We supply sheet-metal machinery to job shops that make panels, cabinets and housings.
They ask us for a CNC turret punch press that punches and nibbles whole standard sheets under program control.

1. Volume is 100 a year. It is a middle-class machine: price counts, but so do uptime and simple repair.
2. It takes sheets of 1250 x 2500 mm in mild steel up to 4 mm thick, about 100 kg, loaded by one operator. An unpunched strip of up to 30 mm along the clamped edge is accepted, and the sheet may be gripped anew.
3. It punches a 50 mm round hole in 4 mm mild steel in one hit.
4. It carries at least 20 of the customers' standard thick-turret tools: guides 25.4, 47.6, 69.85 and 110 mm, dies 25.4, 47.6, 88.9 and 125.4 mm, dies 30.2 mm high, punches 207.5 mm long.
5. It nibbles at 160 strokes a minute or more and feeds at 35 m/min or more in both directions. Hole spacing is within 0.1 mm.
6. The table must not scratch coated or polished sheet. Grip marks on the clamped edge are allowed.
7. Loading height is 800 to 1000 mm.
8. Floor space with controls is at most 7 x 6 m, and height 2.5 m. It stands on a flat floor without a pit. Mass is at most 16 t.
9. Supply is 380 V three-phase, at most 20 kW, and air at 6 bar.
10. A wrong tool or a doubled sheet may cost a cheap spare, not the drive. The press runs again within the shift.
11. Hands must not reach moving tools or drives. Access opens only after they stop.
12. We cut, weld, machine, fold and paint in house. Our suppliers cover castings, forgings, heat treatment, grinding, plastics, rubber, and standard mechanical, pneumatic and electrical parts.

## Design

**What one 50 mm hole asks for**

With a shear strength of 400 MPa, the hole needs π x 50 x 4 x 400 = 251 kN. I rate the press at 300 kN. A full cut takes about 300 kN x 4 mm x 0.4 = 480 J. A 1250 x 2500 x 4 sheet weighs 98 kg.

The sheet moves and the tool stays. The 2500 side must pass the punch completely, so it sweeps 2500 to each side, and the tables become 5340 wide.

**The main choices**

| Choice | Taken | Alternative, and why it loses |
|---|---|---|
| Frame | Closed, window 4060 x 620 | C-frame with the same 1480 throat and 670 column: 300 kN x 1815 mm / 6.0e6 mm³ = 91 MPa, and the opening tilts punch against die |
| Ram drive | Flywheel, clutch, eccentric | Plain hydraulic ram: 300 kN x 0.17 m/s = 51 kW. Servo on the crank: 3500 N m x 19 rad/s = 66 kW. Both exceed the supply unless energy is stored |
| Feed | Ball screws, lead 40 | Lead 20 needs 1750 rpm for 35 m/min, beyond the long screw's whirling limit |

**A frame round the sheet**

Two 40 mm side plates are joined by pads, ribs and columns. Even as a simply supported beam, the crown carries 300 kN x 1480 x 2580 / 4060 = 282 kN m. On about 10.7e6 mm³ that is 26 MPa. Two 60 mm walls hold the main bearings close to the rod, so the shaft bends little.

Every seat keeps stock until the whole weldment has been stress-relieved. Bearing bores, turret pads and rail beds are then cut from one setting.

**A stroke within 20 kW**

The motor's 960 rpm through 132:700 pulleys gives 181 strokes a minute. The throw of 16 gives a stroke of 32: 5 free, then 27 of punch travel, ending 2 inside the die.

At 5 above bottom, 300 kN asks for 300 x 16 x 0.73 = 3500 N m. The bought clutch carries 5000. Cutting takes 480 J x 3 a second = 1.4 kW on average, so 5.5 kW suffices. The flywheel holds an estimated 2300 J and slows by about 11% in a full cut.

The wrist bush bears 300 kN / (65 x 60) = 77 MPa and the eccentric bush 300 kN / (150 x 100) = 20 MPa. Both are bronze with metered oil.

**An overload that costs a plate**

The striker pushes on a 3 mm wear-steel plate over a ring with a 50.5 bore. It shears at about π x 50 x 3 x 850 = 400 kN. The striker then sinks about 20 into the ram, more than the 10 of travel left once the punch meets two 4 mm sheets. That high up, 400 kN would ask for 400 x 16 x 0.93 = 5950 N m, so in a doubled sheet the clutch slips first. Four M8 screws release the retainer over an empty station.

**Twenty-four stations that line up**

Two 1100 mm discs carry 12 A, 6 B, 4 C and 2 D stations on a radius of 450. One servo turns both through a worm box and two chains. Chains stretch, so they only bring a station near. A tapered pin in each disc's rim then fixes it.

The lower disc runs 0.05 above an anvil. Under load it settles there, so the 300 kN bypasses the turret bearings. The anvil's top sees 300 kN / 15,400 mm² = 19.5 MPa.

The small tools' springs are 75 long and fitted at 71. In 4 mm sheet they shorten by 4 + 7 = 11, or 15%.

**Moving and holding 100 kg**

A crossbeam runs 1280 on two size 35 rails, and a slide on it runs 2500 on two size 30 rails. At lead 40, 1000 rpm gives 40 m/min. The X screw is about 2720 between supports, with a root of about 35. With one end free to tilt its safe speed is 15.1e7 x 35 / 2720² = 710 rpm. With both ends held square it is about 1040, so both ends get fixed supports.

Two air clamps grip the edge. They float, so the sheet can follow the tool down. Two pads hold the sheet on steel lands while the clamps move along it.

Nylon tufts carry the sheet at 894, 4 above dies and ball transfers. Balls alone would roll grit into a polished face.

**Materials and processes at 100 a year**

| Pieces | Material | Process, and what it asks |
|---|---|---|
| Frame plates, beams, tables | S235 | Cut or sawn, welded; frame and crossbeam relieved before their seats are machined |
| Eccentric shaft, ram | 42CrMo4 | Turned, induction-hardened, ground; radii at shoulders |
| Connecting rod, turret posts | Cast steel | Sand-cast; draft, and stock on seats |
| Hubs, anvil, ram guide, index and hold-down brackets | GJS-600 | Sand-cast; machined where they mate |
| Flywheel | Cast iron | Sand-cast with a dish, turned, balanced |
| Turret discs | C45 | Turned, ground, bored |
| Guide bushes | 100Cr6 | Turned, hardened, ground |
| Punches; dies | M2; D2 | Turned, hardened, ground |
| Guards, console, cabinet | DC01 | Laser-cut, folded, powder-coated |
| Decks, chute, bin | Stainless 304 | Laser-cut, folded where needed, unpainted |
| Window panes | PC | Routed, with a rebate for elastic adhesive |

Castings suit the thick, bored shapes. Laser and brake need no tooling for the guards, where 100 a year would not repay a press tool.

**Bought**

Motors, drives, clutch unit, bearings, ball screws, rails, worm box, chains, belt, cylinders, valves, springs, brush boards, ball transfers, guard locks, electrics and fasteners.

**Order of assembly**

1. Weld the frame with its centre table; relieve, machine, paint and level it.
2. Fit posts, hubs, anvil, discs and their tools, then index pins, countershaft and chains.
3. Fit ram guide, ram with rod, shaft, bearings and sleeves, then clutch, flywheel, motor and belt.
4. Fit the Y rails and screw, and pass the crossbeam through the window.
5. Add pans, tables and clamps.
6. Fit controls, wiring and the first hoses, then the X screw over the laid cables, then the other hoses and the guards.

**Check against the brief**

| Need | Verdict |
|---|---|
| Sheet and edge strip | Met with regripping: travel 1280 x 2500, strip 25. Beside a clamp the largest tool must stay 78 from the edge until the sheet is gripped anew, or the sinking jaw lands on its die. Loading by one operator is missed: 98 kg is too much to lift alone, so a vacuum lifter on a hoist must go with the press. The hoist's post, reach and place have still to be worked out |
| 50 mm in 4 mm | Met by calculation: 251 kN, and up to 16 for the stripping spring, of 300. The tools fitted cut 10, 25, 40 and 50. The D stations carry the 50 mm punch and die, as one of 80 would need 402 kN in this sheet |
| 20 standard tools | Met: 24 |
| 160 strokes a minute | Met by ratio only: 181, but an estimated 161 at the end of a full cut. Whether the feeds settle between strokes has still to be worked out; rate and clutch heat to be tested |
| 35 m/min | Met: 40 on both axes; 35 asks for 875 rpm of the X screw's safe 1040 |
| Spacing 0.1 | To be tested |
| No scratches | To be tested, also under the steel hold-down pads |
| Loading height | Met: 894 |
| Floor and height | Open until fence, light curtain and hoist have their places. Without them: about 6.15 x 5.34 m with console and the cable chain run out, 2.23 m high, on jack screws. That leaves 0.85 and 0.66 m for fence and curtain, whose distance depends on the stopping time, still to be measured; the hoist must stay under 2.5 m |
| 16 t | Met on an estimate of 12.5 to 14 t; weigh the first. Four 8 t hoist rings are to lift it; sling angle and the worst ring's load must first be worked out |
| Supply | Not shown yet: 15.9 kW at the motors' shafts and up to 0.5 kW of control draw about 15.9 / 0.85 + 0.5 = 19.2 kW. Measure it, and set the drives' limits to stay under 20. Air is met at 6 bar |
| Overload | Shear force and repair time to be tested. The plate's fatigue life, at up to (251 + 16) / 400 = 67% of its strength in each full cut, and the way to free a stalled ram are not worked out yet |
| Guarding | Missed at the sheet slots. Hood and rear door lock until motion stops, but 56 stays open over the tufts and a hand fits. The front table board that lifts out for changing dies has no lock either. Before release the press must get a fence, a light curtain on the loading side that stops punch, turrets and feeds, and guard locks on that board and on the fence's gate. The fence's line, the curtain's distance and the locks' places and wiring have still to be worked out. Start and jog buttons on the crossbeam would lie inside the curtain, so it has none: the console has the start button, and its keyboard's arrow keys jog the axes while they are held. The console must stand outside the curtain |
| Middle-class price | Not costed: parts and hours must be priced |
| Uptime and simple repair | Not shown: wear lives and times for changing parts are needed |

The model still lacks the vacuum lifter and hoist, the fence, the light curtain and the guard locks on the front table board and the fence's gate.

Open before release:
- An overload puts 400 kN / (65 x 60) = 103 MPa on the wrist bush. Check this against its bronze, and widen the bush if it fails.
- An 80 mm punch, which the D stations also take, is over the rating even in 3 mm steel: π x 80 x 3 x 400 = 302 kN. The control must hold it to thinner sheet.
- At 40 m/min the X screw runs within 4% of its estimated safe speed. If it whirls, the top feed must come down towards 35.

Trade-offs I accept:
- The toothed jaws mark the clamped edge.
- Turret grease and the crown's spent oil need monthly attention.

design.py (build123d, millimetres) builds the pieces and their assembly, and ends with product, the parts list, where each made piece names the folder of its shop programs. Its other words: bodies: what moves as one, the first standing still; joins: how the copies of a body hold; joints: a tree, each at 0 in the pose drawn; after: joints that move first; stops: copies that meet at the end of a range; loops: pins that close a linkage; couples: gears, screws, belts and cables; followers: pushed along until they touch; springs: their two ends; order: each copy with the way it comes from, and how far; show: about six seconds of the product at work; beside: lies by the product; yearly: how many are made in a year; spec: the ratings, loads, sizes and flows of such a product; drives: what moves each axis; tools: tool points with their payload; harnesses: wires and cables with their ends, holds and runs, cut to length; tolerances: datums, sizes and fits that matter, by piece. Part 1 of 10:

FILE: design.py
"""CNC turret punch press: 300 kN, closed frame, 24 thick-turret stations, sheet 1250 x 2500.

The origin is the floor under the punch. The Y feed runs along x, the X feed along y.
"""
import math
from contextlib import contextmanager
from typing import NamedTuple

from build123d import *


CUT, KEEP = Mode.SUBTRACT, Mode.INTERSECT
HERE = Location()
X, Y, Z = Vector(1, 0, 0), Vector(0, 1, 0), Vector(0, 0, 1)
FACING = {"+Z": HERE, "-Z": Rot(180, 0, 0), "+X": Rot(0, 90, 0), "-X": Rot(0, -90, 0), "+Y": Rot(-90, 0, 0), "-Y": Rot(90, 0, 0)}
SIDES = FRONT, REAR = -1, 1


class Screws(NamedTuple):
    """A pattern of like screws. Each seat lies under a head, its z pointing out of the work."""
    kind: str
    d: int
    length: int
    seats: list


def screws(d, length, facing, points, kind="Cap screw"):
    return Screws(kind, d, length, [Pos(*p) * FACING[facing] for p in points])


def grid(xs, ys, zs):
    return [(x, y, z) for x in xs for y in ys for z in zs]


def pair(pitch, middle=0):
    return middle - pitch / 2, middle + pitch / 2


def in_row(middle, count, pitch):
    return [middle * Pos(pitch * (k - (count - 1) / 2), 0) for k in range(count)]


def polar(radius, angle):
    return radius * math.cos(math.radians(angle)), radius * math.sin(math.radians(angle))


def circle(d, count, z, start=0):
    return [(*polar(d / 2, start + 360 * k / count), z) for k in range(count)]


def pressed(d):
    """The diameter that is pressed into a bore of d."""
    return d + round(0.03 + d / 3000, 2)


def unpressed(bore, seat):
    """The bore that a bush is made with: it closes to size when the bush is pressed into its seat."""
    return round(bore + pressed(seat) - seat, 2)


def lying(at, along, up):
    """The place where a bundle or a unit lies on a face."""
    return Location(Plane(at, along, up))


def slope(start, end):
    """Place of a plate that runs from start to end (x, z); its own z points to the left of that way."""
    return Pos(start[0], 0, start[1]) * Rot(0, -math.degrees(math.atan2(end[1] - start[1], end[0] - start[0])), 0)


# ---------------------------------------------------------------- sizes: fastenings
PITCH = {4: 0.7, 5: 0.8, 6: 1, 8: 1.25, 10: 1.5, 12: 1.75, 16: 2, 20: 2.5, 36: 4}
CLEAR = {4: 4.5, 5: 5.5, 6: 6.6, 8: 9, 10: 11, 12: 13.5, 16: 17.5}
COARSE = {5: 5.8, 6: 7}  # ISO 273 coarse, for screws that stand far apart
HEAD = {4: 7, 5: 8.5, 6: 10, 8: 13, 10: 16, 12: 18, 16: 24}  # ISO 4762
COUNTERBORE = {4: 8, 5: 10, 6: 11, 8: 14, 10: 17.5, 12: 20, 16: 26}
BUTTON_HEAD = {4: (7.6, 2.2), 5: (9.5, 2.75), 6: (10.5, 3.3), 8: (14, 4.4)}  # ISO 7380
HEX_HEAD = {12: (18, 7.5), 36: (55, 22.5)}  # ISO 4017
HEX_NUT = {10: (16, 8.4), 16: (24, 14.8)}  # ISO 4032
FLANGE_HEAD = {10: (15, 9.2, 22.3, 1.5)}  # DIN 6921: flats, height, flange and its edge
WASHER = {12: (13, 37, 3), 16: (17, 30, 3)}  # ISO 7093 and 7089, 300 HV, on the slots by which belt and chains are tensioned
SHEET, DOOR_SHEET, DOOR_DEPTH = 2, 1.5, 14
RING_FIT = 0.03  # interference of a rolling bearing's rings
HINGE_D, HINGE_L, HINGE_PIN = 14, 80, 8  # weld-on pin hinge
SPIGOT_PLAY, PILOT_H = 0.04, 8
LEAD_ANGLE, DRAFT, CAST_FILLET, CAST_STOCK = 20, 1.5, 5, 4
GAS = {"G1/8": (9.73, 0.907), "G3/8": (16.66, 1.337), "G1/2": (20.96, 1.814)}  # ISO 228: diameter, pitch
PORT_DEPTH, OIL_WAY_D, TOMMY_D, UNDERCUT = 11, 5.5, 6.5, (3.2, 0.7, 0.6)
ROOT_R = 0.5  # the least radius in an inside corner of hardened work
DOWEL_FIT = 0.012  # an m6 pin in its reamed hole
SHEET_BREAK, PLATE_BREAK = 0.3, 0.5  # chamfers on the cut edges that a hand meets
# Screws, studs and jacks on what turns or shakes are set with medium thread locker

# ---------------------------------------------------------------- sizes: frame
PASS_LINE = 890
FRAME_Y, PLATE_T = 265, 40
INNER_Y = FRAME_Y - PLATE_T
FRAME_Z = 30
FRAME_RIGHT = [(3285, FRAME_Z), (3160, 1090), (2935, 2020)]  # arcs through three points
FRAME_TOP = [FRAME_RIGHT[-1], (480, 2228), (-1970, 2110)]
FRAME_LEFT = [FRAME_TOP[-1], (-2120, 1305), (-2230, FRAME_Z)]
SILL_Z, CROWN_Z, WINDOW_LEFT, WINDOW_R = 700, 1320, -1480, 80
WINDOW_TOP = [(1025, CROWN_Z), (1925, 1282), (2515, 1218)]
WINDOW_RIGHT = [WINDOW_TOP[-1], (2565, 1015), (2580, SILL_Z)]
BED_Z, PAD_T, PAD_X = 424, 60, (-1950, 330)  # bed plate and crown pad
CROWN_X, CROWN_TOP, CROWN_WALL_Y, RIB_T = 290, 2150, (80, 140), 30
WEB_T = 20
SILL_PLATE_Z = (630, 660)
RIGHT_COLUMN_X, RIGHT_COLUMN_TOP = 2700, 1975
SERVO_WAY = (280, 668, 868, 20)  # width, foot, head and corners of the way by which the Y servo comes out
BED_RIB_X = (-1900, -700, -160, 160)
OUTRIGGER_X = (130, 920, 1710, 2520)
SILL_RIB_X = (PAD_X[1] + WEB_T / 2, *OUTRIGGER_X[1:])
LEFT_ROOF = ((-1940, 2050), (-CROWN_X - RIB_T, 2120))
RIGHT_ROOF = ((CROWN_X + RIB_T, 2120), (2890, 1975))
LIFT_AT = [slope(*roof) * Pos(along, 0, WEB_T) for roof, along in ((LEFT_ROOF, 540), (RIGHT_ROOF, 2000))]
LIFT_BAR, LIFT_RING_D, LIFT_RING_PITCH = (100, 60), 36, 280  # for four swivel hoist rings of 8 t
END_PLATE = ((3204, 503), (3245, 35))
END_COVERS = {"upper": ((2912, 2000), (3045, 1452)), "lower": ((3040, 1448), (3225, 510)), "left": ((-2195, 60), (-1965, 2060))}
STRIP_W, STRIP_T, STRIP_IN = 40, 20, 45  # strips behind the end covers
FOOT_X, FOOT_W, FOOT_L, FOOT_T = (-1770, 2702), 260, 385, 50
GUSSET = [(0, 0), (372, 0), (372, 56), (270, 152), (0, 152)]
GUSSET_PITCH, JACK_OUT, JACK_L, JACK_SEAT = 220, 295, 140, 20
JACK_PAD_D, JACK_CUP = 80, (37, 5)
SLUG_WINDOW, SLUG_WINDOW_R = (-110, 110, 170, 330), 20
Y_RAIL_Y, Y_RAIL_Z, RAIL_BEAM_W, RAIL_BEAM_H = 820, 851, 60, 130
RAIL_SHOULDER = 5
TUBE_W, TUBE_H, TUBE_T, TUBE_TOP = 40, 80, 3, 872
TUBE_Z = TUBE_TOP - TUBE_H
CENTRE_Y = 1240  # where the centre table meets the side tables
OUTRIGGER = [(FRAME_Y, 320), (375, 320), (850, 545), (850, 640), (CENTRE_Y - 2, TUBE_Z - 10), (CENTRE_Y - 2, TUBE_Z), (FRAME_Y, TUBE_Z)]
LID_SCREWS = screws(6, 12, "+Z", grid(pair(2 * CROWN_X + RIB_T), [0], [SHEET]), "Button screw")
COVER_L = {which: round(math.dist(*line)) for which, line in END_COVERS.items()}
COVER_SCREWS = {which: screws(6, 12, "+Z", grid(pair(length - 140), [0], [SHEET]), "Button screw") for which, length in COVER_L.items()}
STRIP_AT = {which: [Pos(length / 2, y) for y in pair(2 * INNER_Y - STRIP_W)] for which, length in COVER_L.items()}
CHUTE_AT, CHUTE_W, CHUTE_H, CHUTE_Y = Pos(0, -FRAME_Y, 200) * Rot(27, 0, 0), 2 * SLUG_WINDOW[1], (60, 14), (-95, 330)  # as steep as bed and bin allow
CHUTE_RUN_OUT, CHUTE_LIP = 95, 24
BIN_AT = Pos(375, -1400, 0) * Rot(0, 0, 19)
BIN_SECTION, BIN_L = [(-190, 155), (-55, 0), (55, 0), (190, 155)], 1130

# ---------------------------------------------------------------- sizes: ram drive
CRANK_Z, THROW, ROD_L = 1830, 16, 330
CRANK = Pos(0, 0, CRANK_Z) * FACING["+Y"]  # z along the shaft to the rear, y downward
ECCENTRIC_D, ECCENTRIC_W, BIG_BUSH_D, WRIST_D, SMALL_BUSH_D, SMALL_END_W = 150, 110, 180, 65, 80, 70
MAIN_BEARING = (100, 180, 46)  # 22220
MAIN_BEARING_Y, SLEEVE_D, SLEEVE_FLANGE_D, SLEEVE_SEAT, SLEEVE_END = 77, 240, 320, FRAME_Y - 2, 290
SLEEVE_CORE_D, SLEEVE_SPOT_D = 160, SLEEVE_FLANGE_D + 4
BEARING_FLOAT = 0.2  # each outer ring slides in its sleeve, and stands so far off the shoulder
SHAFT_COLLAR_D, SHAFT_WAIST_D, ENCODER_STUB_D, CHEEK_R = 116, 98, 15, 3
BIG_END_D, SMALL_END_D, SHANK_W, SHANK_T, ROD_BOSS = 260, 116, (170, 84), 52, (36, 136)
SEAL = (100, 125, 12)
SEAL_Z = SLEEVE_END - SEAL[2] - 2
RAM_D, RAM_Z, RAM_BUSH_D, RAM_GUIDE_D, RAM_FLANGE_T = 150, 1190, 170, 210, 30
RAM_FLANGE_D, RAM_GUIDE_TOP, RAM_BUSH_Z, RAM_OIL_Z = 300, CROWN_Z + PAD_T - 2, RAM_Z + 20, CROWN_Z + 30
WIPER, WIPER_Z = (RAM_D, 165, 9), RAM_Z + 4
FORK_W, FORK_Z, FORK_R, WRIST_L = SMALL_END_W + 0.4, (-94, 60), 33, 130
OIL_GROOVE = (8, 1.5)
WRIST_Z = CRANK_Z + THROW - ROD_L
STRIKER_Z, STRIKER_D, STRIKER_COLLAR, STRIKER_PLAY = 1127.5, 70, (78, -18, -10), 0.1  # the collar's diameter, and its faces from the ram's end
RETAINER_D, RETAINER_T, RETAINER_SPIGOT = 130, 40, 12
SHEAR_D, SHEAR_PLATE, SHEAR_GAP = 50, (90, 3), 0.5  # at 1.3 times the rated force the striker punches through this plate and goes 20 back into the ram
SHEAR_RING_T, SHEAR_ROOM = 15, (54, 10)
SHEAR_SEAT_Z = RETAINER_SPIGOT + SHEAR_PLATE[1] + SHEAR_RING_T
CLUTCH_Y, CLUTCH_D, CLUTCH_BORE = (295, 405), 400, 95
LOCK_RING, LOCK_RING_Z, LOCK_RING_SCREWS = (CLUTCH_BORE, 135, 28), 366, (18, 10)  # a taper locking assembly carries punching and braking torque without play
SPACER_D, CLUTCH_WASHER = 104, (160, 10)
BRAKE_DISC_Y, CLUTCH_DISC_Y, DISC_T, DISC_LUG_R, DISC_PIN_D, DISC_PIN_SEAT = 305, 360, 20, 250, 36, 41
DISC_GROWTH = 2  # one lug of each disc has a radial slot, so that the warm disc still slides on its pins
DISC_PIN_FOOT = (55, 5)  # let into flywheel or frame: each pin carries 10 kN
FLYWHEEL_Y, FLYWHEEL_PD, FLYWHEEL_WEB, PULLEY_PD = (420, 520), 700, 30, 132
FLYWHEEL_BEARING = (90, 140, 24)  # 6018
FLYWHEEL_HUB_D, FLYWHEEL_RIM_D, FLYWHEEL_SLOPE = 210, 580, 10  # at the open side of the dish
FLYWHEEL_HOLES, FLYWHEEL_HOLE_D = circle(390, 4, FLYWHEEL_Y[0], 45), 50  # for slings
SHAFT_END, CLUTCH_AIR_Z, AIR_WAY_D, UNION_DEPTH = FLYWHEEL_Y[1] - 1, sum(CLUTCH_Y) / 2, 15, 22
BELT_Y = (451, 470, 489)
BELT_W, BELT_H, BELT_OVER, BELT_BAND = 14, 11, 4.2, (2, 4)  # section B, its width at the pitch line; a band over the rims ties the three ribs
BELT_ANGLE, GROOVE_ANGLE, GROOVE_DEPTH = 40, {FLYWHEEL_PD: 38, PULLEY_PD: 34}, 15  # ISO 4183: the flanks of a bent belt close up
MOTOR_X, SHELF_Z, SHELF_W, SHELF_END, MOTOR_PLATE_T = -1000, 1600, 360, 400, 15
MOTOR_PLATE_W, SHELF_SLOT_W, BELT_TAKE_UP = 280, 14.5, 100  # half of this travel lets a new belt on, half takes up its tolerance and stretch
MOTOR_H, MOTOR_SHOULDER_Y, MOTOR_NECK, MOTOR_SHAFT, PULLEY_L = 132, 435, 45, (38, 80), 81  # IEC 132M
MOTOR_Z = SHELF_Z + MOTOR_PLATE_T + MOTOR_H
MOTOR = Location(Plane((MOTOR_X, MOTOR_SHOULDER_Y, MOTOR_Z), (-1, 0, 0), (0, 1, 0)))
ENCODER_PLATE_T = 6
ENCODER_Y = SLEEVE_END + ENCODER_PLATE_T
SLEEVE_SCREWS = screws(12, 40, "+Z", circle(284, 4, SLEEVE_END - 13, 45))  # the seat takes the punch force
SLEEVE_JACKS = screws(10, 30, "+Z", circle(284, 2, SLEEVE_END))  # for forcing screws
SLEEVE_EYE = screws(12, 20, "-Y", [(0, -SLEEVE_FLANGE_D / 2, (SLEEVE_SEAT + SLEEVE_END) / 2)])  # for an eye bolt
RAM_GUIDE_SCREWS = screws(16, 60, "-Z", circle(260, 4, CROWN_Z - RAM_FLANGE_T))
STRIKER_SCREWS = screws(8, 50, "-Z", circle(109, 4, 9 - RETAINER_T, 45))
SHAFT_CAP_SCREWS = screws(10, 35, "+Z", circle(64, 3, FLYWHEEL_Y[1] + 12))
DISC_PIN_SCREW = screws(16, 70, "+Z", [(0, 0, DISC_PIN_SEAT)])
CLUTCH_PIN_AT = [Pos(*p) * FACING["-Z"] for p in circle(2 * DISC_LUG_R, 2, FLYWHEEL_Y[0], 90)]
BRAKE_PIN_AT = [Pos(*p) for p in circle(2 * DISC_LUG_R, 2, FRAME_Y)]
MOTOR_FOOT_SCREWS = screws(10, 30, "+Y", grid(pair(216), [16 - MOTOR_H], (-89, -89 - 178)), "Flange bolt")  # IEC 132M feet
MOTOR_PLATE_SCREWS = screws(12, 35, "-Z", grid(pair(200, MOTOR_X), (300, 375), [SHELF_Z - WEB_T - WASHER[12][2]]), "Hex bolt")
PULLEY_SCREW = screws(12, 35, "+Z", [(0, 0, PULLEY_L + 6)], "Hex bolt")
ENCODER_PLATE_SCREWS = screws(6, 16, "+Z", circle(160, 3, ENCODER_Y, 90))
ENCODER_SCREWS = screws(4, 8, "+Z", circle(76, 2, ENCODER_Y + 2))
ENCODER_GRUB = screws(4, 4, "+Y", [(0, 11.5, ENCODER_Y + 46)], "Set screw")

# ---------------------------------------------------------------- sizes: oil for the ram drive
SLEEVE_PORT = Pos(0, 2 - SLEEVE_D / 2, (CROWN_WALL_Y[1] + INNER_Y) / 2) * FACING["-Y"]
ROD_PORT, ROD_WAY_D = Pos(0, -ROD_BOSS[1], 0) * FACING["-Y"], 8
RAM_PORT = Pos(-(RAM_BUSH_D + RAM_GUIDE_D) / 4, 0, RAM_GUIDE_TOP)
PORT_SPOT_D, FITTING_H, OIL_MAIN_D, OIL_LINE_D = 22, 17, 6, 4
RISER_MOUTH = Pos(0, -FITTING_H, 187) * FACING["-Y"]  # looks over the crown wall
DISTRIBUTOR_AT = Location(Plane((-CROWN_X, 0, 2110), (0, 1, 0), (1, 0, 0)))  # under the crown lid; y is up
DISTRIBUTOR, OUTLET_X, OUTLET_H, INLET_L = (110, 30, 20), (-30, -10, 10, 30), 42, 20
DISTRIBUTOR_SCREWS = screws(6, 30, "+Z", grid(pair(96), [0], [DISTRIBUTOR[2]]))
HOSE_WAY_D, RIB_WAY_Z = 60, 1480
CLIP_H, CLIP_W, CLIP_STUD = 14, 12, (6, 9)
RIB_CLIP = Pos(-CROWN_X, 45, 1720) * FACING["+X"]  # each line passes along its clip's x
DRAIN_AT, DRAIN_DEPTH, DRAIN_WAY_D = Pos(230, 0, CROWN_Z) * FACING["-Z"], 21, 14  # the spent oil gathers between the crown walls
DRAIN_PLUG = (14, 27, 5, 10, 7.5)  # ISO 1179, G1/2: thread length, collar, its height, socket, its depth

# ---------------------------------------------------------------- sizes: turrets and tools
TRACK_R, TURRET_D, TURRET_T = 450, 1100, 100
UPPER_Z, LOWER_Z = PASS_LINE + 24, PASS_LINE - 160  # undersides of the discs
TURRET = Pos(-TRACK_R, 0, 0)
MOUNT = {"upper": TURRET * Pos(0, 0, CROWN_Z) * FACING["-Z"], "lower": TURRET * Pos(0, 0, BED_Z)}  # z from the pad toward the disc
HUB_END = LOWER_Z - BED_Z
TURRET_BEARING = (100, 180, 37)  # 30220
BEARING_Z, HUB_D, HUB_STEP_D, HUB_FLANGE_D, HUB_FLANGE_T, SPIGOT_D, SPIGOT_H = (50, 272), 240, 290, 360, 30, 220, 8
POST_FLANGE_D, POST_FLANGE_T, POST_PILOT_D, CAP_D, CAP_T = 340, 35, 80, 125, 20
GAP_SEAL_D, GAP_SEAL_SET = TURRET_BEARING[1] - 1, 4  # collars on post and cap keep the grease in the hub
BEARING_PRELOAD = 0.05  # the cap is drawn down so far, onto the post's end, which is faced to fit
HUB_START, HUB_STEP_T, HUB_CORE_D = POST_FLANGE_T + 3, 30, 162
NIPPLE_AT, NIPPLE = Rot(0, 0, 75) * Pos(HUB_D / 2 - 2, 0, 110) * FACING["+X"], (10, 1, 5.5)  # DIN 71412 A, M10 x 1; at station 1 the lower one faces the hand hole
DISC_EYES = screws(20, 35, "+Z", circle(560, 3, TURRET_T, 15))  # for eye bolts
CHAIN_PITCH, ROLLER_D, TOOTH_W, WHEEL_TEETH, PINION_TEETH, LINKS = 15.875, 10.16, 9, 72, 18, 206  # 10B-1
LINK_H, LINK_PLATES, LINK_PIN = 14, ((4.85, 6.55), (6.7, 8.3)), 5.08  # inner and outer plates
WHEEL_SEAT_Z, WHEEL_PLAY, CHAIN_CENTRES = 150, 0.5, 1254.6
CHAIN_Z = WHEEL_SEAT_Z - TOOTH_W / 2
COUNTER_X, COUNTER_D, COUNTER_KEY = -TRACK_R - CHAIN_CENTRES, 35, (10, 8, 5, 32)
PINION_HUB, WORM_KEY = (62, 30), (*COUNTER_KEY[:3], 80)
WORM_Z, WORM_CENTRES, WORM_FOOT, WORM_FLANGE, WORM_RATIO = 1090, 75, 86, 150, 20  # worm box 075
WORM = Pos(COUNTER_X, 0, WORM_Z)
TURRET_MOTOR = Pos(-WORM_CENTRES, -WORM_FLANGE, 0) * FACING["+Y"] * Rot(0, 0, -90)
LEFT_COLUMN_X = COUNTER_X + WORM_FOOT
INDEX_Z, INDEX_D, INDEX_STROKE, INDEX_ENTRY, INDEX_BUSH = HUB_END + TURRET_T / 2, 30, 25, 20, (40, 30)
INDEX_BLOCK_X, INDEX_FOOT, INDEX_HEAD, INDEX_WEB_T, TENON = (-640, -560), (160, 26), 72, 24, (20, 5)
INDEX_FOOT_W, INDEX_LEDGE_Y = 144, 40
INDEX_TAPER, INDEX_PLAY = (26, 22), 0.03
IDLER_TEETH, IDLER_RING, IDLER_FLANGE, IDLER_STUD = 17, (24, 18), (36, 8), (16, 40)  # an idler spreads each strand, so tightening leaves the turret's phase as it is
IDLER_X, IDLER_Y, IDLER_TRAVEL = 300 - CHAIN_CENTRES, 122.8, (-8, 42)  # the travel takes up more than two links, which then come out
IDLER_AT = [Pos(IDLER_X, side * IDLER_Y, CHAIN_Z) for side in SIDES]
IDLER_EDGE, IDLER_SEAT_Z = 40, -IDLER_RING[1] / 2 - IDLER_FLANGE[1]  # their shelf reaches out from the left column
INDEX_CYLINDER = Pos(INDEX_BLOCK_X[0], 0, INDEX_Z) * FACING["+X"]
DIE_H, PUNCH_L, HOLDER_H, HOLDER_WALL, HEAD_H, STRIPPER_T, DIE_CLEARANCE = 30.2, 207.5, 51, 17, 15, 8, 0.3  # a lifted die passes between holder and upper disc
GUIDE_FLANGE_T, PUNCH_SET_BACK, POINT_L, DIE_LAND, COLLAR_T = 6, 1, 18, 2, 5  # the punch pushes the slug right through the land
PUNCH_TOP = PUNCH_SET_BACK + PUNCH_L  # after sharpening, up to 5 of shims on the punch's shoulder and under its head restore it; a die is shimmed from below
STRIPPER_PITCH, STRIPPER_RELIEF, SPANNER_HOLE = 1, (2.5, 0.3), (2.5, 3)  # the stripper plates of C and D unscrew with a pin spanner
BUSH_L, WELL_PLAY = 60, 2  # the lifter spring stands in a well over the bush
TOOL_KEY, KEY_PLAY, KEYWAY_L, DIE_SLOT = (5, 2), (0.12, 0.2), 90, (5, 5, 12)  # a key in each bush holds the guide's angle, a slot in each seat the pin of a shaped die
KEY_L, KEY_Z = 8, 20  # the key is a dowel, pressed through the bush's wall; the disc's bore shuts it in
BUSH_COLLAR, GUIDE_GROOVES, HOLDER_FLATS, DIE_SEAT = (6, 6), (35, 65), 144, PASS_LINE - DIE_H - LOWER_Z - TURRET_T
ANVIL_D, ANVIL_FLANGE, ANVIL_SEAT_D, ANVIL_PILOT_D, SLUG_D, ANVIL_GAP = 172, (300, 30), 220, 130, 100, 0.05  # the top is ground to fit: the die tips aside by this gap


class Station(NamedTuple):
    """A thick-turret size: guide and die diameters to the standard, the punch's body, stem, thread, cut and head, the stripping spring's diameter and bore,
    and the heights of the guide's top and of the punch's shoulder."""
    guide: float
    die: float
    body: float
    stem: int
    thread: int
    cut: float
    head: float
    spring: float
    spring_bore: float
    top: float
    shoulder: float


STATION = {"A": Station(25.4, 25.4, 15.8, 14, 8, 10, 35, 35, 17.5, 117.5, 117.5), "B": Station(47.6, 47.6, 32, 27, 12, 25, 60, 60, 30, 117.5, 117.5),
           "C": Station(69.85, 88.9, 52, 30, 16, 40, 70, 70, 30.5, 132, 100), "D": Station(110, 125.4, 90, 40, 20, 50, 100, 100, 41, 132, 100)}
LIFT_OUT = "AB"  # these punches lift out of the guide with collar, spring and head; the guide's end is their stripper
# The press's force limits each tool: in mild steel 4 thick it cuts to 60 across, so D carries a punch of 50; one of 80 cuts to 3 thick
COIL_RATE, COIL_FREE = {"A": 400, "B": 1177}, 75  # N/mm: through 4 mm sheet they pull with 3.6 and 10.6 kN, and shorten by 15 %; 16 % lasts a million hits
DISC_STACK = {"C": (14, 3, 5.1), "D": (10, 4, 7.2)}  # discs in series, thickness, free height: they strip with up to 9 and 16 kN, at 920 MPa with a range of 380
# Wire, active coils, free length: the tool's own weight presses each lifter to its fitted length, with the head 5 under the striker
LIFTER = {"A": (3, 5, 53), "B": (4.5, 3.5, 55.5), "C": (7, 3, 69.5), "D": (9, 2.5, 74.5)}
LAYOUT = "DABACABACABA" * 2
STATION_AT = [Rot(0, 0, 360 * k / len(LAYOUT)) * Pos(TRACK_R, 0, 0) for k in range(len(LAYOUT))]
RIM_AT = [at * Pos(TURRET_D / 2 - TRACK_R, 0, TURRET_T / 2) * FACING["-X"] for at in STATION_AT]
HOLDER_DIES = {size: size + LAYOUT[1:4] for size in "CD"}  # each holder carries a large die and the three small ones that follow it
HOLDER_MIDDLE = Rot(0, 0, 1.5 * 360 / len(LAYOUT)) * Pos(TRACK_R, 0, 0)
SEAT_AT = [HOLDER_MIDDLE.inverse() * at for at in STATION_AT[:4]]
HOLDER_WEB = [(-84, -172), (15, -172), (15, 60), (-20, 172), (-34, 190), (-84, 170, 20)]
HOLDER_DOWELS, DOWEL, DOWEL_OUT = [Pos(-70, y) for y in (-102, 138)], (10, 30), 12
DOWEL_SLIP_D, DOWEL_POSITION = DOWEL[0] + 0.03, {"disc": 0.08, "holder": 0.04}  # E7 in the holder, which lifts off its dowels; the zones in which the holes lie
HOLDER_SCREWS, KEY_WAY_D = screws(10, 55, "+Z", grid([-50], (-85, 110), [HOLDER_H - 12])), 18  # key and screw pass through the upper disc
DIE_SCREW_TURN = {"D": -15}  # beside the holder's flat, where the drill starts square on the round wall
DIE_SCREW = {size: Screws("Set screw", 8, 16, [Rot(0, 0, DIE_SCREW_TURN.get(size, 0)) * Pos(s.die / 2 + 16, 0, HOLDER_H - 10) * FACING["+X"]]) for size, s in STATION.items()}
POST_SCREWS = screws(16, 60, "+Z", circle(290, 4, POST_FLANGE_T, 45))
CAP_SCREWS = screws(16, 50, "+Z", circle(56, 3, BEARING_Z[1] + CAP_T))
WHEEL_SCREWS = screws(10, 30, "-Z", circle(266, 4, WHEEL_SEAT_Z - TOOTH_W), "Flange bolt")
WHEEL_SLOT = 8  # each turret is set in phase with the other by turning its sprocket on these screws
UPPER_DISC_SCREWS = screws(12, 55, "-Z", circle(326, 4, HUB_END - HUB_FLANGE_T))
LOWER_DISC_SCREWS = screws(12, 55, "+Z", circle(326, 4, HUB_END + 30, 45))
TURRET_BRUSH_D = 640
TURRET_BRUSH_SCREWS = screws(8, 50, "+Z", circle(480, 3, 35, 75))
ANVIL_SCREWS = screws(16, 60, "+Z", circle(260, 3, BED_Z + ANVIL_FLANGE[1], 60))
INDEX_SCREWS = screws(16, 50, "+Z", grid((-700, -585), pair(110), [INDEX_FOOT[1] - CAST_STOCK]))
FLANGE_UNIT_SCREWS = screws(12, 40, "+Z", grid(pair(92), pair(92), [16]))  # UCF207
INSERT_GRUB = screws(8, 8, "-X", [(-COUNTER_D / 2 - 8, 0, 40)], "Set screw")
PINION_SCREW = screws(8, 16, "-X", [(-COUNTER_D / 2 - 16, 0, -18)], "Set screw")
WORM_GRUB = screws(8, 8, "-Y", [(0, -20, 35)], "Set screw")
WORM_SCREWS = screws(10, 35, "+X", grid([WORM_FOOT + WEB_T], pair(120), pair(90)))

# ---------------------------------------------------------------- sizes: air cylinders (ISO 21287, bore 50)
CYLINDER_W, CYLINDER_L, CYLINDER_ROD, CYLINDER_NOSE, CYLINDER_HOLES = 65.5, 45, 16, 8, 46.5
SHORT_STROKE, LONG_STROKE, ROD_THREAD, STUD_L, PORT_IN = 25, 50, 10, 14, 8.2
CYLINDER_BORE, CYLINDER_CAP, PISTON_T = 50, 14, 16
CYLINDER_SCREWS = {stroke: screws(6, length, "-Z", grid(pair(CYLINDER_HOLES), pair(CYLINDER_HOLES), [-CYLINDER_L - stroke]))
                   for stroke, length in ((SHORT_STROKE, 80), (LONG_STROKE, 110))}
HOLD_DOWN_X, HOLD_DOWN_Y, HOLD_DOWN_Z = 180, 150, 1000
HOLD_DOWN_H, HOLD_DOWN_W, HOLD_DOWN_T, HOLD_DOWN_REACH, HOLD_DOWN_PAD = CROWN_Z - HOLD_DOWN_Z, 80, 20, (-40, 44, 110), (40, 12)
HOLD_DOWN_TRAVEL, SEAT_BAR_Z, SEAT_LAND = LONG_STROKE - 2, (TUBE_Z + 15, TUBE_TOP - 6, PASS_LINE), (50, 70)  # the pads press the sheet on two steel lands among the tufts
SEAT_RAMP = (4, 2)  # a jaw that is pressed down rides up onto a land
HOLD_DOWN_SCREWS = screws(12, 40, "-Z", grid([94], pair(54), [HOLD_DOWN_H - HOLD_DOWN_T + 2]))
SEAT_CUTTER, SEAT_CUTTER_AT = (80, 10), [(108, y) for y in pair(106)]  # a side cutter reaches under the flange for the screw heads' seats

# ---------------------------------------------------------------- sizes: feed axes
Y_RANGE, X_TRAVEL = (-780, 500), 2500
BEAM = Pos(1205, 0, 915)  # the crossbeam's lower front edge
BEAM_W, BEAM_Y, BEAM_TUBE_X, BEAM_TUBE_H, BEAM_TUBE_T, FLOOR_T = 319, 1740, (52, 152), 150, 10, 16
BEAM_BACK = BEAM_W - SHEET
WALL_T, WALL_H, WALL_START = 8, 165, -1280
WING_ROOT, WING_TIP, WING_X, WING_Z, WING_T = 360, 50, 745, (132, 93), 6  # half widths, reach, heights at root and tip
WING_LID_T, WING_RIB_T = 3, 15
WING_TOP = slope((BEAM_BACK, WING_Z[0]), (WING_X, WING_Z[1]))
TIE_X, Y_BLOCK_X = 490, (240, 655)
BEAM_COVER = [(BEAM_W, 138), (BEAM_W, 183), (215, 262), (97, 262), (0, 183)]
COVER_SEAM_Y, HIP_L = -140, 185
VENT_Y, VENT_Z, VENT_SIZE, VENT_PANEL_END = (-1583, -1511, -1439), range(36, 130, 13), (46, 6), -1235
CHAIN_ARM_Y, CHAIN_ARM_X, CHAIN_ARM_T = (390, 490), (330, 845, 1150), 4


class Rail(NamedTuple):
    """A profile rail with its block, to the catalogue."""
    w: float
    h: float
    length: int
    top: float
    gap: float
    block_w: float
    block_l: float
    holes: tuple


RAIL = {"Y": Rail(34, 29, 1840, 48, 7.5, 100, 112, (62, 82)), "X": Rail(28, 26, 3360, 45, 6, 60, 98, (40, 40))}  # rail 35 flanged, rail 30 square
RAIL_PITCH, Y_RAIL_X, X_RAIL_Z = 80, 1510, (37, 113)
RAIL_SCREWS = {axis: screws(8, length, "+Z", [(RAIL_PITCH * (k + 0.5) - r.length / 2, 0, r.h - 12) for k in range(r.length // RAIL_PITCH)])
               for (axis, r), length in zip(RAIL.items(), (35, 30))}
BLOCK_SCREWS = {"Y": screws(10, 45, "+Z", grid(*map(pair, RAIL["Y"].holes), [RAIL["Y"].top + 2 * FLOOR_T])),
                "X": screws(8, 20, "+Z", grid(*map(pair, RAIL["X"].holes), [RAIL["X"].top + 11]))}
Y_RAIL_AT = [Pos(Y_RAIL_X, side * Y_RAIL_Y, Y_RAIL_Z) for side in SIDES]
BOTH_WAYS = [HERE, Rot(0, 0, 180)]  # the oil fittings of two X blocks face each other, those of two Y blocks lie apart
Y_BLOCK_AT = [Pos(x, side * Y_RAIL_Y, -FLOOR_T - RAIL["Y"].top) * way for side in SIDES for x, way in zip(Y_BLOCK_X, BOTH_WAYS[::-1])]
RAIL_PAD_W, RAIL_PAD_T, RAIL_PAD_BAR, RAIL_PAD_EDGE = 40, BEAM_TUBE_X[0] - RAIL["X"].top, 15, 4  # flat bars on the tube: 8 of stock takes up its bow
X_RAIL_AT = [Location(Plane((RAIL["X"].top, 0, z), (0, 1, 0), (-1, 0, 0))) for z in X_RAIL_Z]
SLIDE_Y, SLIDE_L, SLIDE_T, X_BLOCK_PITCH, ARM_Z = -X_TRAVEL / 2, 1080, 20, 740, 153
X_BLOCK_AT = [at * Pos(y, 0, 0) * way for at in X_RAIL_AT for y, way in zip(pair(X_BLOCK_PITCH, SLIDE_Y), BOTH_WAYS)]
BLOCK_CAP_L, BLOCK_WIPER_T = 12, 3


class Servo(NamedTuple):
    """A servo motor: flange, spigot, bolt circle, shaft and body, to the catalogue."""
    square: int
    spigot: float
    spigot_h: float
    bolts: int
    flange_t: int
    shaft_d: int
    shaft_l: int
    key: int
    body_l: int


class Feed(NamedTuple):
    """A ball screw drive. z runs along the screw from its driven shoulder, y is up."""
    at: Location
    thread_l: int
    nut_z: int
    floor: int
    motor: int
    motor_z: int
    plugs: int
    coupling: tuple
    housing_top: int


SERVO = {130: Servo(130, 110, 6, 145, 12, 24, 65, 8, 208), 180: Servo(180, 114.3, 3.2, 200, 18, 35, 79, 10, 210)}
SERVO_SCREWS = {size: screws(d, length, "-Z", circle(s.bolts, 4, -s.flange_t, 45)) for (size, s), (d, length) in zip(SERVO.items(), ((8, 30), (12, 40)))}
SERVO_SOCKETS = {size: {"power": (0, 0.65 * s.square, -0.55 * s.body_l), "encoder": (0, 0.65 * s.square, 40.5 - s.body_l)} for size, s in SERVO.items()}
Y_SCREW_X, Y_SCREW_Z, X_SCREW = 2240, 765, (228, -1040, 85)
FEED = {"Y": Feed(Location(Plane((Y_SCREW_X, 0, Y_SCREW_Z), (0, -1, 0), (-1, 0, 0))), 1500, 580, Y_SCREW_Z - SILL_PLATE_Z[1], 180, -217, 90, (81, 95, 36), 94),
        "X": Feed(BEAM * Location(Plane(X_SCREW, (-1, 0, 0), (0, 1, 0))), 2680, 62, X_SCREW[2] - FLOOR_T, 130, -196, 0, (66, 83, 31), ARM_Z - X_SCREW[2])}
SCREW_D, LEAD, JOURNAL, DRIVE_END, COUPLING_Z = 40, 40, (30, 72), (25, 38), -79
NUT_D, NUT_L, NUT_FLANGE, HOUSING_W, HOUSING_L = 73, 71, (114, 84, 17), 124, 80
SUPPORT_H, SUPPORT_W, SUPPORT_L = 51, 128, 63  # BK30
BUFFER, BUFFER_L = (SCREW_D + 4, 70), {"Y": (58, 58), "X": (42, 35)}  # the nut meets them about 5 past the travel, while the blocks are still on their rails
SUPPORT_PAD_L, BRACKET_WALL, BRACKET_CHEEK, HOUSING_LOW = 48, 22, 10, 45
FAR_END = {axis: Pos(0, 0, f.thread_l) * Rot(0, 180, 0) for axis, f in FEED.items()}
STRETCH_GAP = 1  # the far shoulder stands off its bearing: the lock nut there stretches the screw by 0.04 a metre, and a warm screw is free to grow
SUPPORT_SCREWS = {axis: screws(12, length, "+Y", grid(pair(102), [16], (-36, -13))) for axis, length in (("Y", 140), ("X", 100))}
NUT_SCREWS = screws(10, 35, "-Z", [(*polar(93 / 2, a), -NUT_FLANGE[2]) for a in (30, 150, 210, 330)])
TONGUE_W, NUT_SLOT = 30, (760, 2180, 18)
ROOF_CROWN, ROOF_EAVE, ROOF_WAY = (9, 67), (34, 49), (84, 44, 74, 7)  # half widths and heights over the axis: a roof through the nut's housing sheds what falls through the slot
ROOF_POST_IN, ROOF_POST_W, ROOF_POST_T, ROOF_POST_X = 22, 30, 6, (-14, 45, 116)
ROOF_POST_AT = [Pos(0, 0, z) for z in (ROOF_POST_IN, FEED["Y"].thread_l - ROOF_POST_IN)]
ROOF_SCREW = screws(6, 8, "+Y", [(0, ROOF_CROWN[1] + SHEET, 0)], "Button screw")
ROOF_POST_SCREWS = screws(6, 16, "+Y", grid((78, 104), [ROOF_POST_T - FEED["Y"].floor], [0]))
NUT_PAD, NUT_PAD_T = [(73, 200, 20), (BEAM_BACK, 200, 20), (457, 90, 20)], 20  # under the floor, it takes the Y nut's moment into the beam tube
TONGUE_SCREWS = screws(16, 60, "+Y", grid([0], [BEAM.position.Z + FLOOR_T - Y_SCREW_Z], (20, 60)))
ARM_Y = X_SCREW[1] + FEED["X"].nut_z + HOUSING_L / 2
ARM_ROOT = (ARM_Y - HOUSING_L / 2, ARM_Y + 200)  # the arm's seat on the slide: two dowels take the thrust and its moment
ARM_DOWELS = [Pos(-SLIDE_T / 2, y, ARM_Z) for y in (ARM_ROOT[0] + 15, ARM_ROOT[1] - 15)]
ARM_SCREWS = screws(10, 30, "+Z", grid([-SLIDE_T / 2], (ARM_ROOT[0] + 40, ARM_ROOT[1] - 40), [ARM_Z + 9]) + grid(pair(90, X_SCREW[0]), pair(40, ARM_Y), [ARM_Z + 9]))
DOVETAIL = [(-20, -20), (-32, -32), (-50, -32), (-50, 32), (-32, 32), (-20, 20)]
DOVETAIL_Z, DOVETAIL_PLAY = 75, 0.05
DOVETAIL_SCREWS = screws(10, 35, "-X", [(-38, SLIDE_Y + 240 * k, DOVETAIL_Z) for k in range(-2, 3)])
CLAMP_STOPS = screws(6, 10, "-X", grid([-SLIDE_T], pair(SLIDE_L - 16, SLIDE_Y), [120]))  # their heads end the clamps' way
WING_SCREWS = screws(8, 35, "+Z", grid((50, 200), [0], [WING_LID_T + WING_RIB_T]), "Button screw")
BEAM_COVER_SCREWS = {side: screws(6, 8, "+X", grid([BEAM_W], ys, [152]), "Button screw") for side, ys in ((FRONT, (-1215, -640, -200)), (REAR, (-80, 640, 1690)))}
END_CAP_SCREWS = screws(6, 12, "-Y", grid((170, 290), [-BEAM_Y], [FLOOR_T / 2]), "Button screw")
VENT_SCREWS = screws(8, 16, "+X", grid([BEAM_W], [-1257], (30, 109)), "Button screw")
BEAM_PANEL, BEAM_PANEL_T = (59, 245, 74, 152), 1.5
BEAM_BUTTONS = {"Stop button": [(190, 113)], "White button": [(88, 133)], "Yellow button": [(88, 94)]}

# ---------------------------------------------------------------- sizes: oil for the feed axes
METER, METER_PITCH, OIL_SPOUT_L, OIL_BORE, ELBOW_W, OIL_LINE_Z = (40, 56, 16), 16, 14, 2.5, 10, 24
METER_AT = {"Y": lying((BEAM_BACK - WALL_T, 540, 104), -Y, -X), "X": lying((0, SLIDE_Y, 65), Y, X)}  # on the crossbeam's wall, and behind the slide
METER_SCREWS = screws(5, 10, "+Z", grid([-11], pair(42), [METER[2] - 12]))
METER_OUTLETS = {count: way * Pos(METER[0] / 2 + OIL_SPOUT_L, 0, METER[2] / 2) * FACING["+X"] * Rot(0, 0, 90) for count, way in zip((3, 2), BOTH_WAYS)}
METER_TOP, METER_FOOT = (way * Pos(0, METER[1] / 2 + OIL_SPOUT_L, METER[2] / 2) * FACING["+Y"] for way in BOTH_WAYS)
ELBOWS = {"Y block": (Pos(RAIL["Y"].block_l / 2 + 6, 0, 33) * Rot(0, 0, 90), 55),  # foot and height; those of the Y axis rise through the crossbeam's floor
          "Y ball nut": (lying((7, 86, -11.5), -X, Y), 88), "X ball nut": (lying((0, NUT_FLANGE[1] / 2, -11.5), X, Y), 34)}
OIL_MOUTH = {"X block": Pos(RAIL["X"].block_l / 2 + OIL_SPOUT_L, 0, RAIL["X"].top - 8) * FACING["+X"],
             **{name: foot * Pos(ELBOW_W / 2 + OIL_SPOUT_L, 0, high) * FACING["+X"] for name, (foot, high) in ELBOWS.items()}}
ELBOW_SLOT, OIL_WAY_Y = (-9, 23, -9, 9, 8), (-740, 60, 740)
NUT_PIPE_D, NUT_PIPE_X, NUT_PIPE_R = 8, 78, 16  # a steel pipe leads from that elbow round the roof to the side of the Y nut

# ---------------------------------------------------------------- sizes: clamps, from the crossbeam's lower front edge
CLAMP_Y, CLAMP_W = (-1722, -990), 100
CLAMP_X, CLAMP_Z, HOLDER_Z = (-165, -77), (-10, 125), (-24, 140)
FLOAT_AXIS = (-64, -14)  # close to the sheet's level, so that floating doesn't shift the sheet
PIVOT_D, PIVOT_L, PIVOT_POINT, PIVOT_SEAT, PIVOT_WELL = 10, 30, 2.5, 8, (3, 8)  # the lug turns without play between two cone points, set up to 2 kN and locked
JAW_PIN, JAW_PIN_D, EYE_PIN_Z, EYE_PIN_D, PIN_PLAY = (-330, -12.5), 8, 10, 6, 0.05
JAW_TIP, JAW_STOP, JAW_Z, GRIP_LEVEL, JAW_BACK_Z, JAW_W, JAW_STROKE = -415, -400, -24, -21, -4, 36, 16
CLAMP_CYLINDER_X, CLAMP_CYLINDER_Z, ROD_SPARE = sum(CLAMP_X) / 2, 38, 3  # with the jaws shut the piston has stroke to spare, so that thin sheet is gripped in full
LUG_W, NOSE_W, EYE_FORK, CLAMP_POCKET, JAW_WAY_Z = 70, JAW_W + 40, (17, 12), (70, 25.5, 20), 22
PORT_WAY, PORT_WAY_R, PORT_WAY_IN = (-133, -86, 32), 11, 3
JAW_BEVEL = (5, 2.2)  # begins under the tufts' tips, and leads the sheet onto the lower jaw
TOOTH_PITCH, TOOTH_DEPTH, GRIP_END = 2.5, 0.8, JAW_STOP - 2  # crossed grooves of 90 degrees leave teeth on the upper jaw
TOOTH_X, TOOTH_Y = [JAW_TIP + TOOTH_PITCH * k for k in range(1, 5)], [TOOTH_PITCH * k for k in range(-7, 8)]
LUG_X, CHANNEL_END = (-75, -22), -95  # the lower jaw hinges on its lug, whose heel meets the holder at the end of its way down
EAR_GAP, FLOAT_RANGE = LUG_W + 1, (-0.7, 0.5)  # the jaws sink 4 with the sheet, and rise 3 and still pass under the upper disc
HEEL_GAP, FLOAT_GAP = (round(arm * math.tan(math.radians(angle)), 2) for arm, angle in zip((FLOAT_AXIS[0] - LUG_X[1], CLAMP_Z[1] - FLOAT_AXIS[1]), FLOAT_RANGE))
PIVOT_AT = [Pos(FLOAT_AXIS[0], 0, FLOAT_AXIS[1]) * FACING[way] for way in ("-Y", "+Y")]
PIVOT_END = (LUG_W - PIVOT_SEAT + PIVOT_POINT) / 2 + PIVOT_L
PEG, PEG_X, PEG_SEAT, PEG_WAY_D = (10, 45), -90, 11, 18  # the clamp leans by this peg on a spring plunger that bears its weight and yields to the stripper
PLUNGER, PLUNGER_PIN, PLUNGER_STROKE = (16, 32), (7.5, 12), 4.5  # turning it sets the shut jaw's tip 1 over the dies
PLUNGER_BLOCK_X, PLUNGER_BLOCK_W, PLUNGER_BLOCK_H = (-116, -34), 26, 26
PLUNGER_AT = Pos(PEG_X - PEG[0] / 2 - PLUNGER_STROKE, 0, HOLDER_Z[1] + PLUNGER_BLOCK_H / 2) * FACING["-X"]
PLUNGER_BLOCK_SCREWS = screws(6, 30, "+Z", grid((-66, -44), [0], [HOLDER_Z[1] + PLUNGER_BLOCK_H - 7]))
LOWER_JAW = [(JAW_TIP, JAW_Z), (CLAMP_X[0], JAW_Z), (CLAMP_X[0], 14), (-320, JAW_BACK_Z), (-345, JAW_BACK_Z), (JAW_STOP, -9), (JAW_STOP, GRIP_LEVEL), (JAW_TIP, GRIP_LEVEL)]
UPPER_JAW = [(JAW_TIP, GRIP_LEVEL), (GRIP_END, GRIP_LEVEL), (JAW_STOP + 2, -18.5, 11), (JAW_PIN[0], -20.5), (-135, 2), (-108, 2), (-108, 18), (-135, 18),
             (-295, 5, 20), (-320, JAW_BACK_Z, 11), (-345, JAW_BACK_Z), (-395, -10), (JAW_TIP, -15)]
LEVER_X, LEVER_Y, LEVER_D, LEVER_H, LEVER_L, LEVER_R, LEVER_THREAD = -41, -22, 12, 140, 95, 25, 40
JAW_SCREWS = screws(6, 16, "-Z", grid((CLAMP_X[0] + 8, CLAMP_X[1] - 20), pair(84), [JAW_Z + 7]))
CLAMP_CYLINDER_SCREWS = screws(6, 80, "-Z", grid(pair(CYLINDER_HOLES, CLAMP_CYLINDER_X), pair(CYLINDER_HOLES), [CLAMP_CYLINDER_Z]))

# ---------------------------------------------------------------- sizes: tables (y counted outward, alike on both sides)
TABLE_X, TABLE_Y, TABLE_END = (-373, 2203), 2668, 2533
TABLE_FLARE_Y = (1420, 2070)
NARROW_X, NARROW_Y, NARROW_GAP = -1218, 565, 20
EDGE_TUBE_Y = 150  # this tube reaches into the frame, under the boards that close the table behind the turret
DECK_X, DECK_T, EDGE_H, SEAM_X, SEAM_Y = 1460, 3, 95, 360, 2090
DECK_TOP = TUBE_TOP + DECK_T
RAIL_SLOT = pair(120, Y_RAIL_Y)
BEARER_Y, SHORT_BEARER = (RAIL_SLOT[0] - TUBE_W / 2, RAIL_SLOT[1] + TUBE_W / 2, CENTRE_Y - TUBE_W / 2), (110, 290)
LEG_W, LEG_T, LEG_Z, LEG_PLATE_T, LEG_X, LEG_Y = 80, 4, 73, 20, (750, 1920), (1285, 2360)
CROSS_X = (TABLE_X[0] + TUBE_W / 2, SEAM_X, LEG_X[0], DECK_X, LEG_X[1], TABLE_X[1] - TUBE_W / 2)

CROSS_Y = (CENTRE_Y + TUBE_W, TABLE_Y - TUBE_W)
CROSS_MID = sum(CROSS_Y) / 2
CROSS_HOLES, SEAM_EDGE = (-640, -166, -106, 106, 166, 640), 9
LOW_RAIL_TOP, LOW_RAIL_X = 245, 955
NARROW_LEG_X, NARROW_LEG_Y = (-1050, -640), (900, 2250)
NARROW_LEGS = [(NARROW_LEG_X[0], NARROW_LEG_Y[0]), *((x, NARROW_LEG_Y[1]) for x in NARROW_LEG_X)]
NARROW_CROSS_Y = (*NARROW_LEG_Y, TABLE_Y - TUBE_W / 2)
NARROW_TUBE_X = (NARROW_X + TUBE_W / 2, TABLE_X[0] - TUBE_W / 2)
APRON = [(FRAME_Y - 60, DECK_TOP), (FRAME_Y - 60, SILL_Z + 15), (FRAME_Y + 2, SILL_Z + 15), (FRAME_Y + 2, 618), (875, 618), (CENTRE_Y - 1, DECK_TOP - EDGE_H), (CENTRE_Y - 1, DECK_TOP)]
BOARD_T, TUFT_W, TUFT_PITCH = 6, 6, 30
BOARD_SLOT, BOARD_BARE_D = (9, COARSE[5]), 14  # each screw has 2 of room either way along its tube, and no tufts round its head
TUFT_TOP = BEAM.position.Z + GRIP_LEVEL  # the tufts carry the sheet level with the lower jaws' faces, 4 over dies and balls; they give way under the stripper
JAW_FIELD = ((0, DECK_X), pair(X_TRAVEL + SLIDE_L + 2 * CLAMP_W + 20))
BALL_Y, BALL_BODY, BALL_COLLAR = (1025, 1520, 1985, 2455), 38, 64
CLAMP_SENSOR_AT, CLAMP_SENSOR, SENSOR_SOCKET = Pos(420, 190), (18, 1, -45, 12), Pos(0, 0, -57) * FACING["-Z"]  # finds where the clamps are set
PIN_X, PIN_Y, PIN_D, PIN_PLATE, PIN_GUIDE_L = 1260, (2010, 2520), 40, (80, 150, 8), 50
PIN_GUIDE_PLAY = 0.15  # each guide is pushed against its window's outer face before it is screwed down
PIN_GUIDE_W, PIN_SEAT_X, PIN_SEAT_T = CYLINDER_W + 0.5, (1190, DECK_X - TUBE_W / 2), 15  # both guides fit in a plate that is welded to the table's frame


class Board(NamedTuple):
    """A brush board: its extent, the x of its rows of ball transfers, and its screws."""
    x: tuple
    y: tuple
    ball_x: tuple
    screws: list


def spots(xs, ys):
    return [(x, y) for x in xs for y in ys]


BEARER_HOLES = (-340, 540, DECK_X - 30, DECK_X + 30, 2490)
HATCH_Y, HATCH_LIFT = (FRAME_Y + 5, NARROW_CROSS_Y[0]), 150  # in front this board lifts out by two finger holes, for changing the dies
HATCH_GRIPS, HATCH_GRIP_D = [Pos(x, -660) for x in (-1040, -700)], 30
NARROW_HOLES = [(EDGE_TUBE_Y + 55, HATCH_Y[0] + 60, HATCH_Y[1] + 50, 1620, 2610), (NARROW_Y + 55, HATCH_Y[1] + 50, 1620, 2610)]
END_BOARD_X, EDGE_IN_X, NARROW_IN_X = (NARROW_X, TABLE_X[0] - NARROW_GAP), NARROW_TUBE_X[0] + SEAM_EDGE, NARROW_TUBE_X[1] - SEAM_EDGE
HATCH_STUDS = screws(5, 10, "+Z", [(EDGE_IN_X, -NARROW_HOLES[0][1], TUBE_TOP), (NARROW_IN_X, -NARROW_HOLES[1][0], TUBE_TOP)])  # their heads locate it
BOARD = {"end": Board(END_BOARD_X, (1 - HATCH_Y[0], TABLE_Y), (-1050, -620),
                      spots([EDGE_IN_X], (*pair(2 * NARROW_HOLES[0][0]), *NARROW_HOLES[0][-2:])) + spots([NARROW_IN_X], (NARROW_HOLES[1][0], *NARROW_HOLES[1][-2:]))),
         "short end": Board(END_BOARD_X, (HATCH_Y[1] + 1, TABLE_Y), (-1050, -620), spots((EDGE_IN_X, NARROW_IN_X), NARROW_HOLES[1][1::2])),
         "hatch": Board(END_BOARD_X, (HATCH_Y[0] + 1, HATCH_Y[1] - 1), (), []),
         "left": Board((TABLE_X[0], SEAM_X - 1), (CENTRE_Y + 1, TABLE_Y), (-10,),
                       spots((CROSS_X[0] + SEAM_EDGE, SEAM_X - SEAM_EDGE), pair(1280, CROSS_MID))),
         "outer": Board((SEAM_X + 1, DECK_X - 1), (SEAM_Y + 1, TABLE_Y), (590, 1000, 1410),
                        spots((SEAM_X + SEAM_EDGE, DECK_X - SEAM_EDGE), (CROSS_MID + 166, CROSS_MID + 640))),
         "middle": Board((SEAM_X + 1, DECK_X - 1), (CENTRE_Y + 1, SEAM_Y - 1), (560, 980),
                         spots((SEAM_X + SEAM_EDGE, DECK_X - SEAM_EDGE), (CROSS_MID - 640, CROSS_MID + 106))),
         "centre": Board((TABLE_X[0], DECK_X - 1), (1, CENTRE_Y - 1), (-60,),
                         spots(BEARER_HOLES[:3:2], BEARER_Y[::2]) + spots(BEARER_HOLES[2:3], BEARER_Y[1:2]) + spots(BEARER_HOLES[1:3], SHORT_BEARER[1:]))}
CENTRE_BALL = (-200, 630)
DECK = {"side": ([(DECK_X + 1, CENTRE_Y + 1), (TABLE_END, CENTRE_Y + 1), (TABLE_END, TABLE_FLARE_Y[0], 4), (TABLE_X[1], TABLE_FLARE_Y[1]), (TABLE_X[1], TABLE_Y), (DECK_X + 1, TABLE_Y)],
                 spots((DECK_X + SEAM_EDGE, CROSS_X[-1] - SEAM_EDGE), pair(1280, CROSS_MID))),
        "rail": ([(DECK_X + 1, RAIL_SLOT[1]), (TABLE_END, RAIL_SLOT[1]), (TABLE_END, CENTRE_Y - 1), (DECK_X + 1, CENTRE_Y - 1)], spots(BEARER_HOLES[3:], BEARER_Y[1:])),
        "centre": ([(DECK_X + 1, NUT_SLOT[2]), (NUT_SLOT[1], NUT_SLOT[2], 4), (NUT_SLOT[1], 1), (TABLE_END, 1), (TABLE_END, RAIL_SLOT[0]), (DECK_X + 1, RAIL_SLOT[0])],
                   spots(BEARER_HOLES[3:], (SHORT_BEARER[1], BEARER_Y[0])))}
TABLE_TIE_X, TIE_STAGGER, TIE_ACCESS = (0, 2350), 30, 28
NARROW_TIE_Y = pair(900, CROSS_MID)
PIN_PLATE_SCREWS = screws(6, 25, "+Z", grid([0], pair(120), [PIN_PLATE[2]]), "Button screw")

# ---------------------------------------------------------------- sizes: guards
HEAD_COVER_X, HEAD_COVER_Y, HEAD_COVER_Z, HEAD_COVER_CHAMFER = (-292, 282), -440, (1565, 2196), 15
HEAD_CAP_SCREWS = screws(6, 12, "-Y", grid(pair(440), [-FRAME_Y - SHEET], [14]), "Button screw")
HEAD_CAP_AT = [Pos(sum(HEAD_COVER_X) / 2, 0, HEAD_COVER_Z[1]), Pos(sum(HEAD_COVER_X) / 2, 0, HEAD_COVER_Z[0]) * Rot(0, 180, 0)]
HOOD_X, HOOD_Y, HOOD_Z, HOOD_R = (-1275, 362), 620, (950, 1530), 14
HOOD_STEP = [(250, HOOD_Z[0]), (250, 1205), (HOOD_X[1], 1270)]
HOOD_HINGE_X, HOOD_HINGE_Y, HOOD_HINGE_Z, HOOD_OPEN = (-820, 50), -450, HOOD_Z[1] + HINGE_D / 2, 75
HOOD_WINDOWS = {"small": (-1144, -981, 1064, 1350), "large": (-674, 28, 1056, 1230)}
PANE_T, PANE_LAP = 6, 15
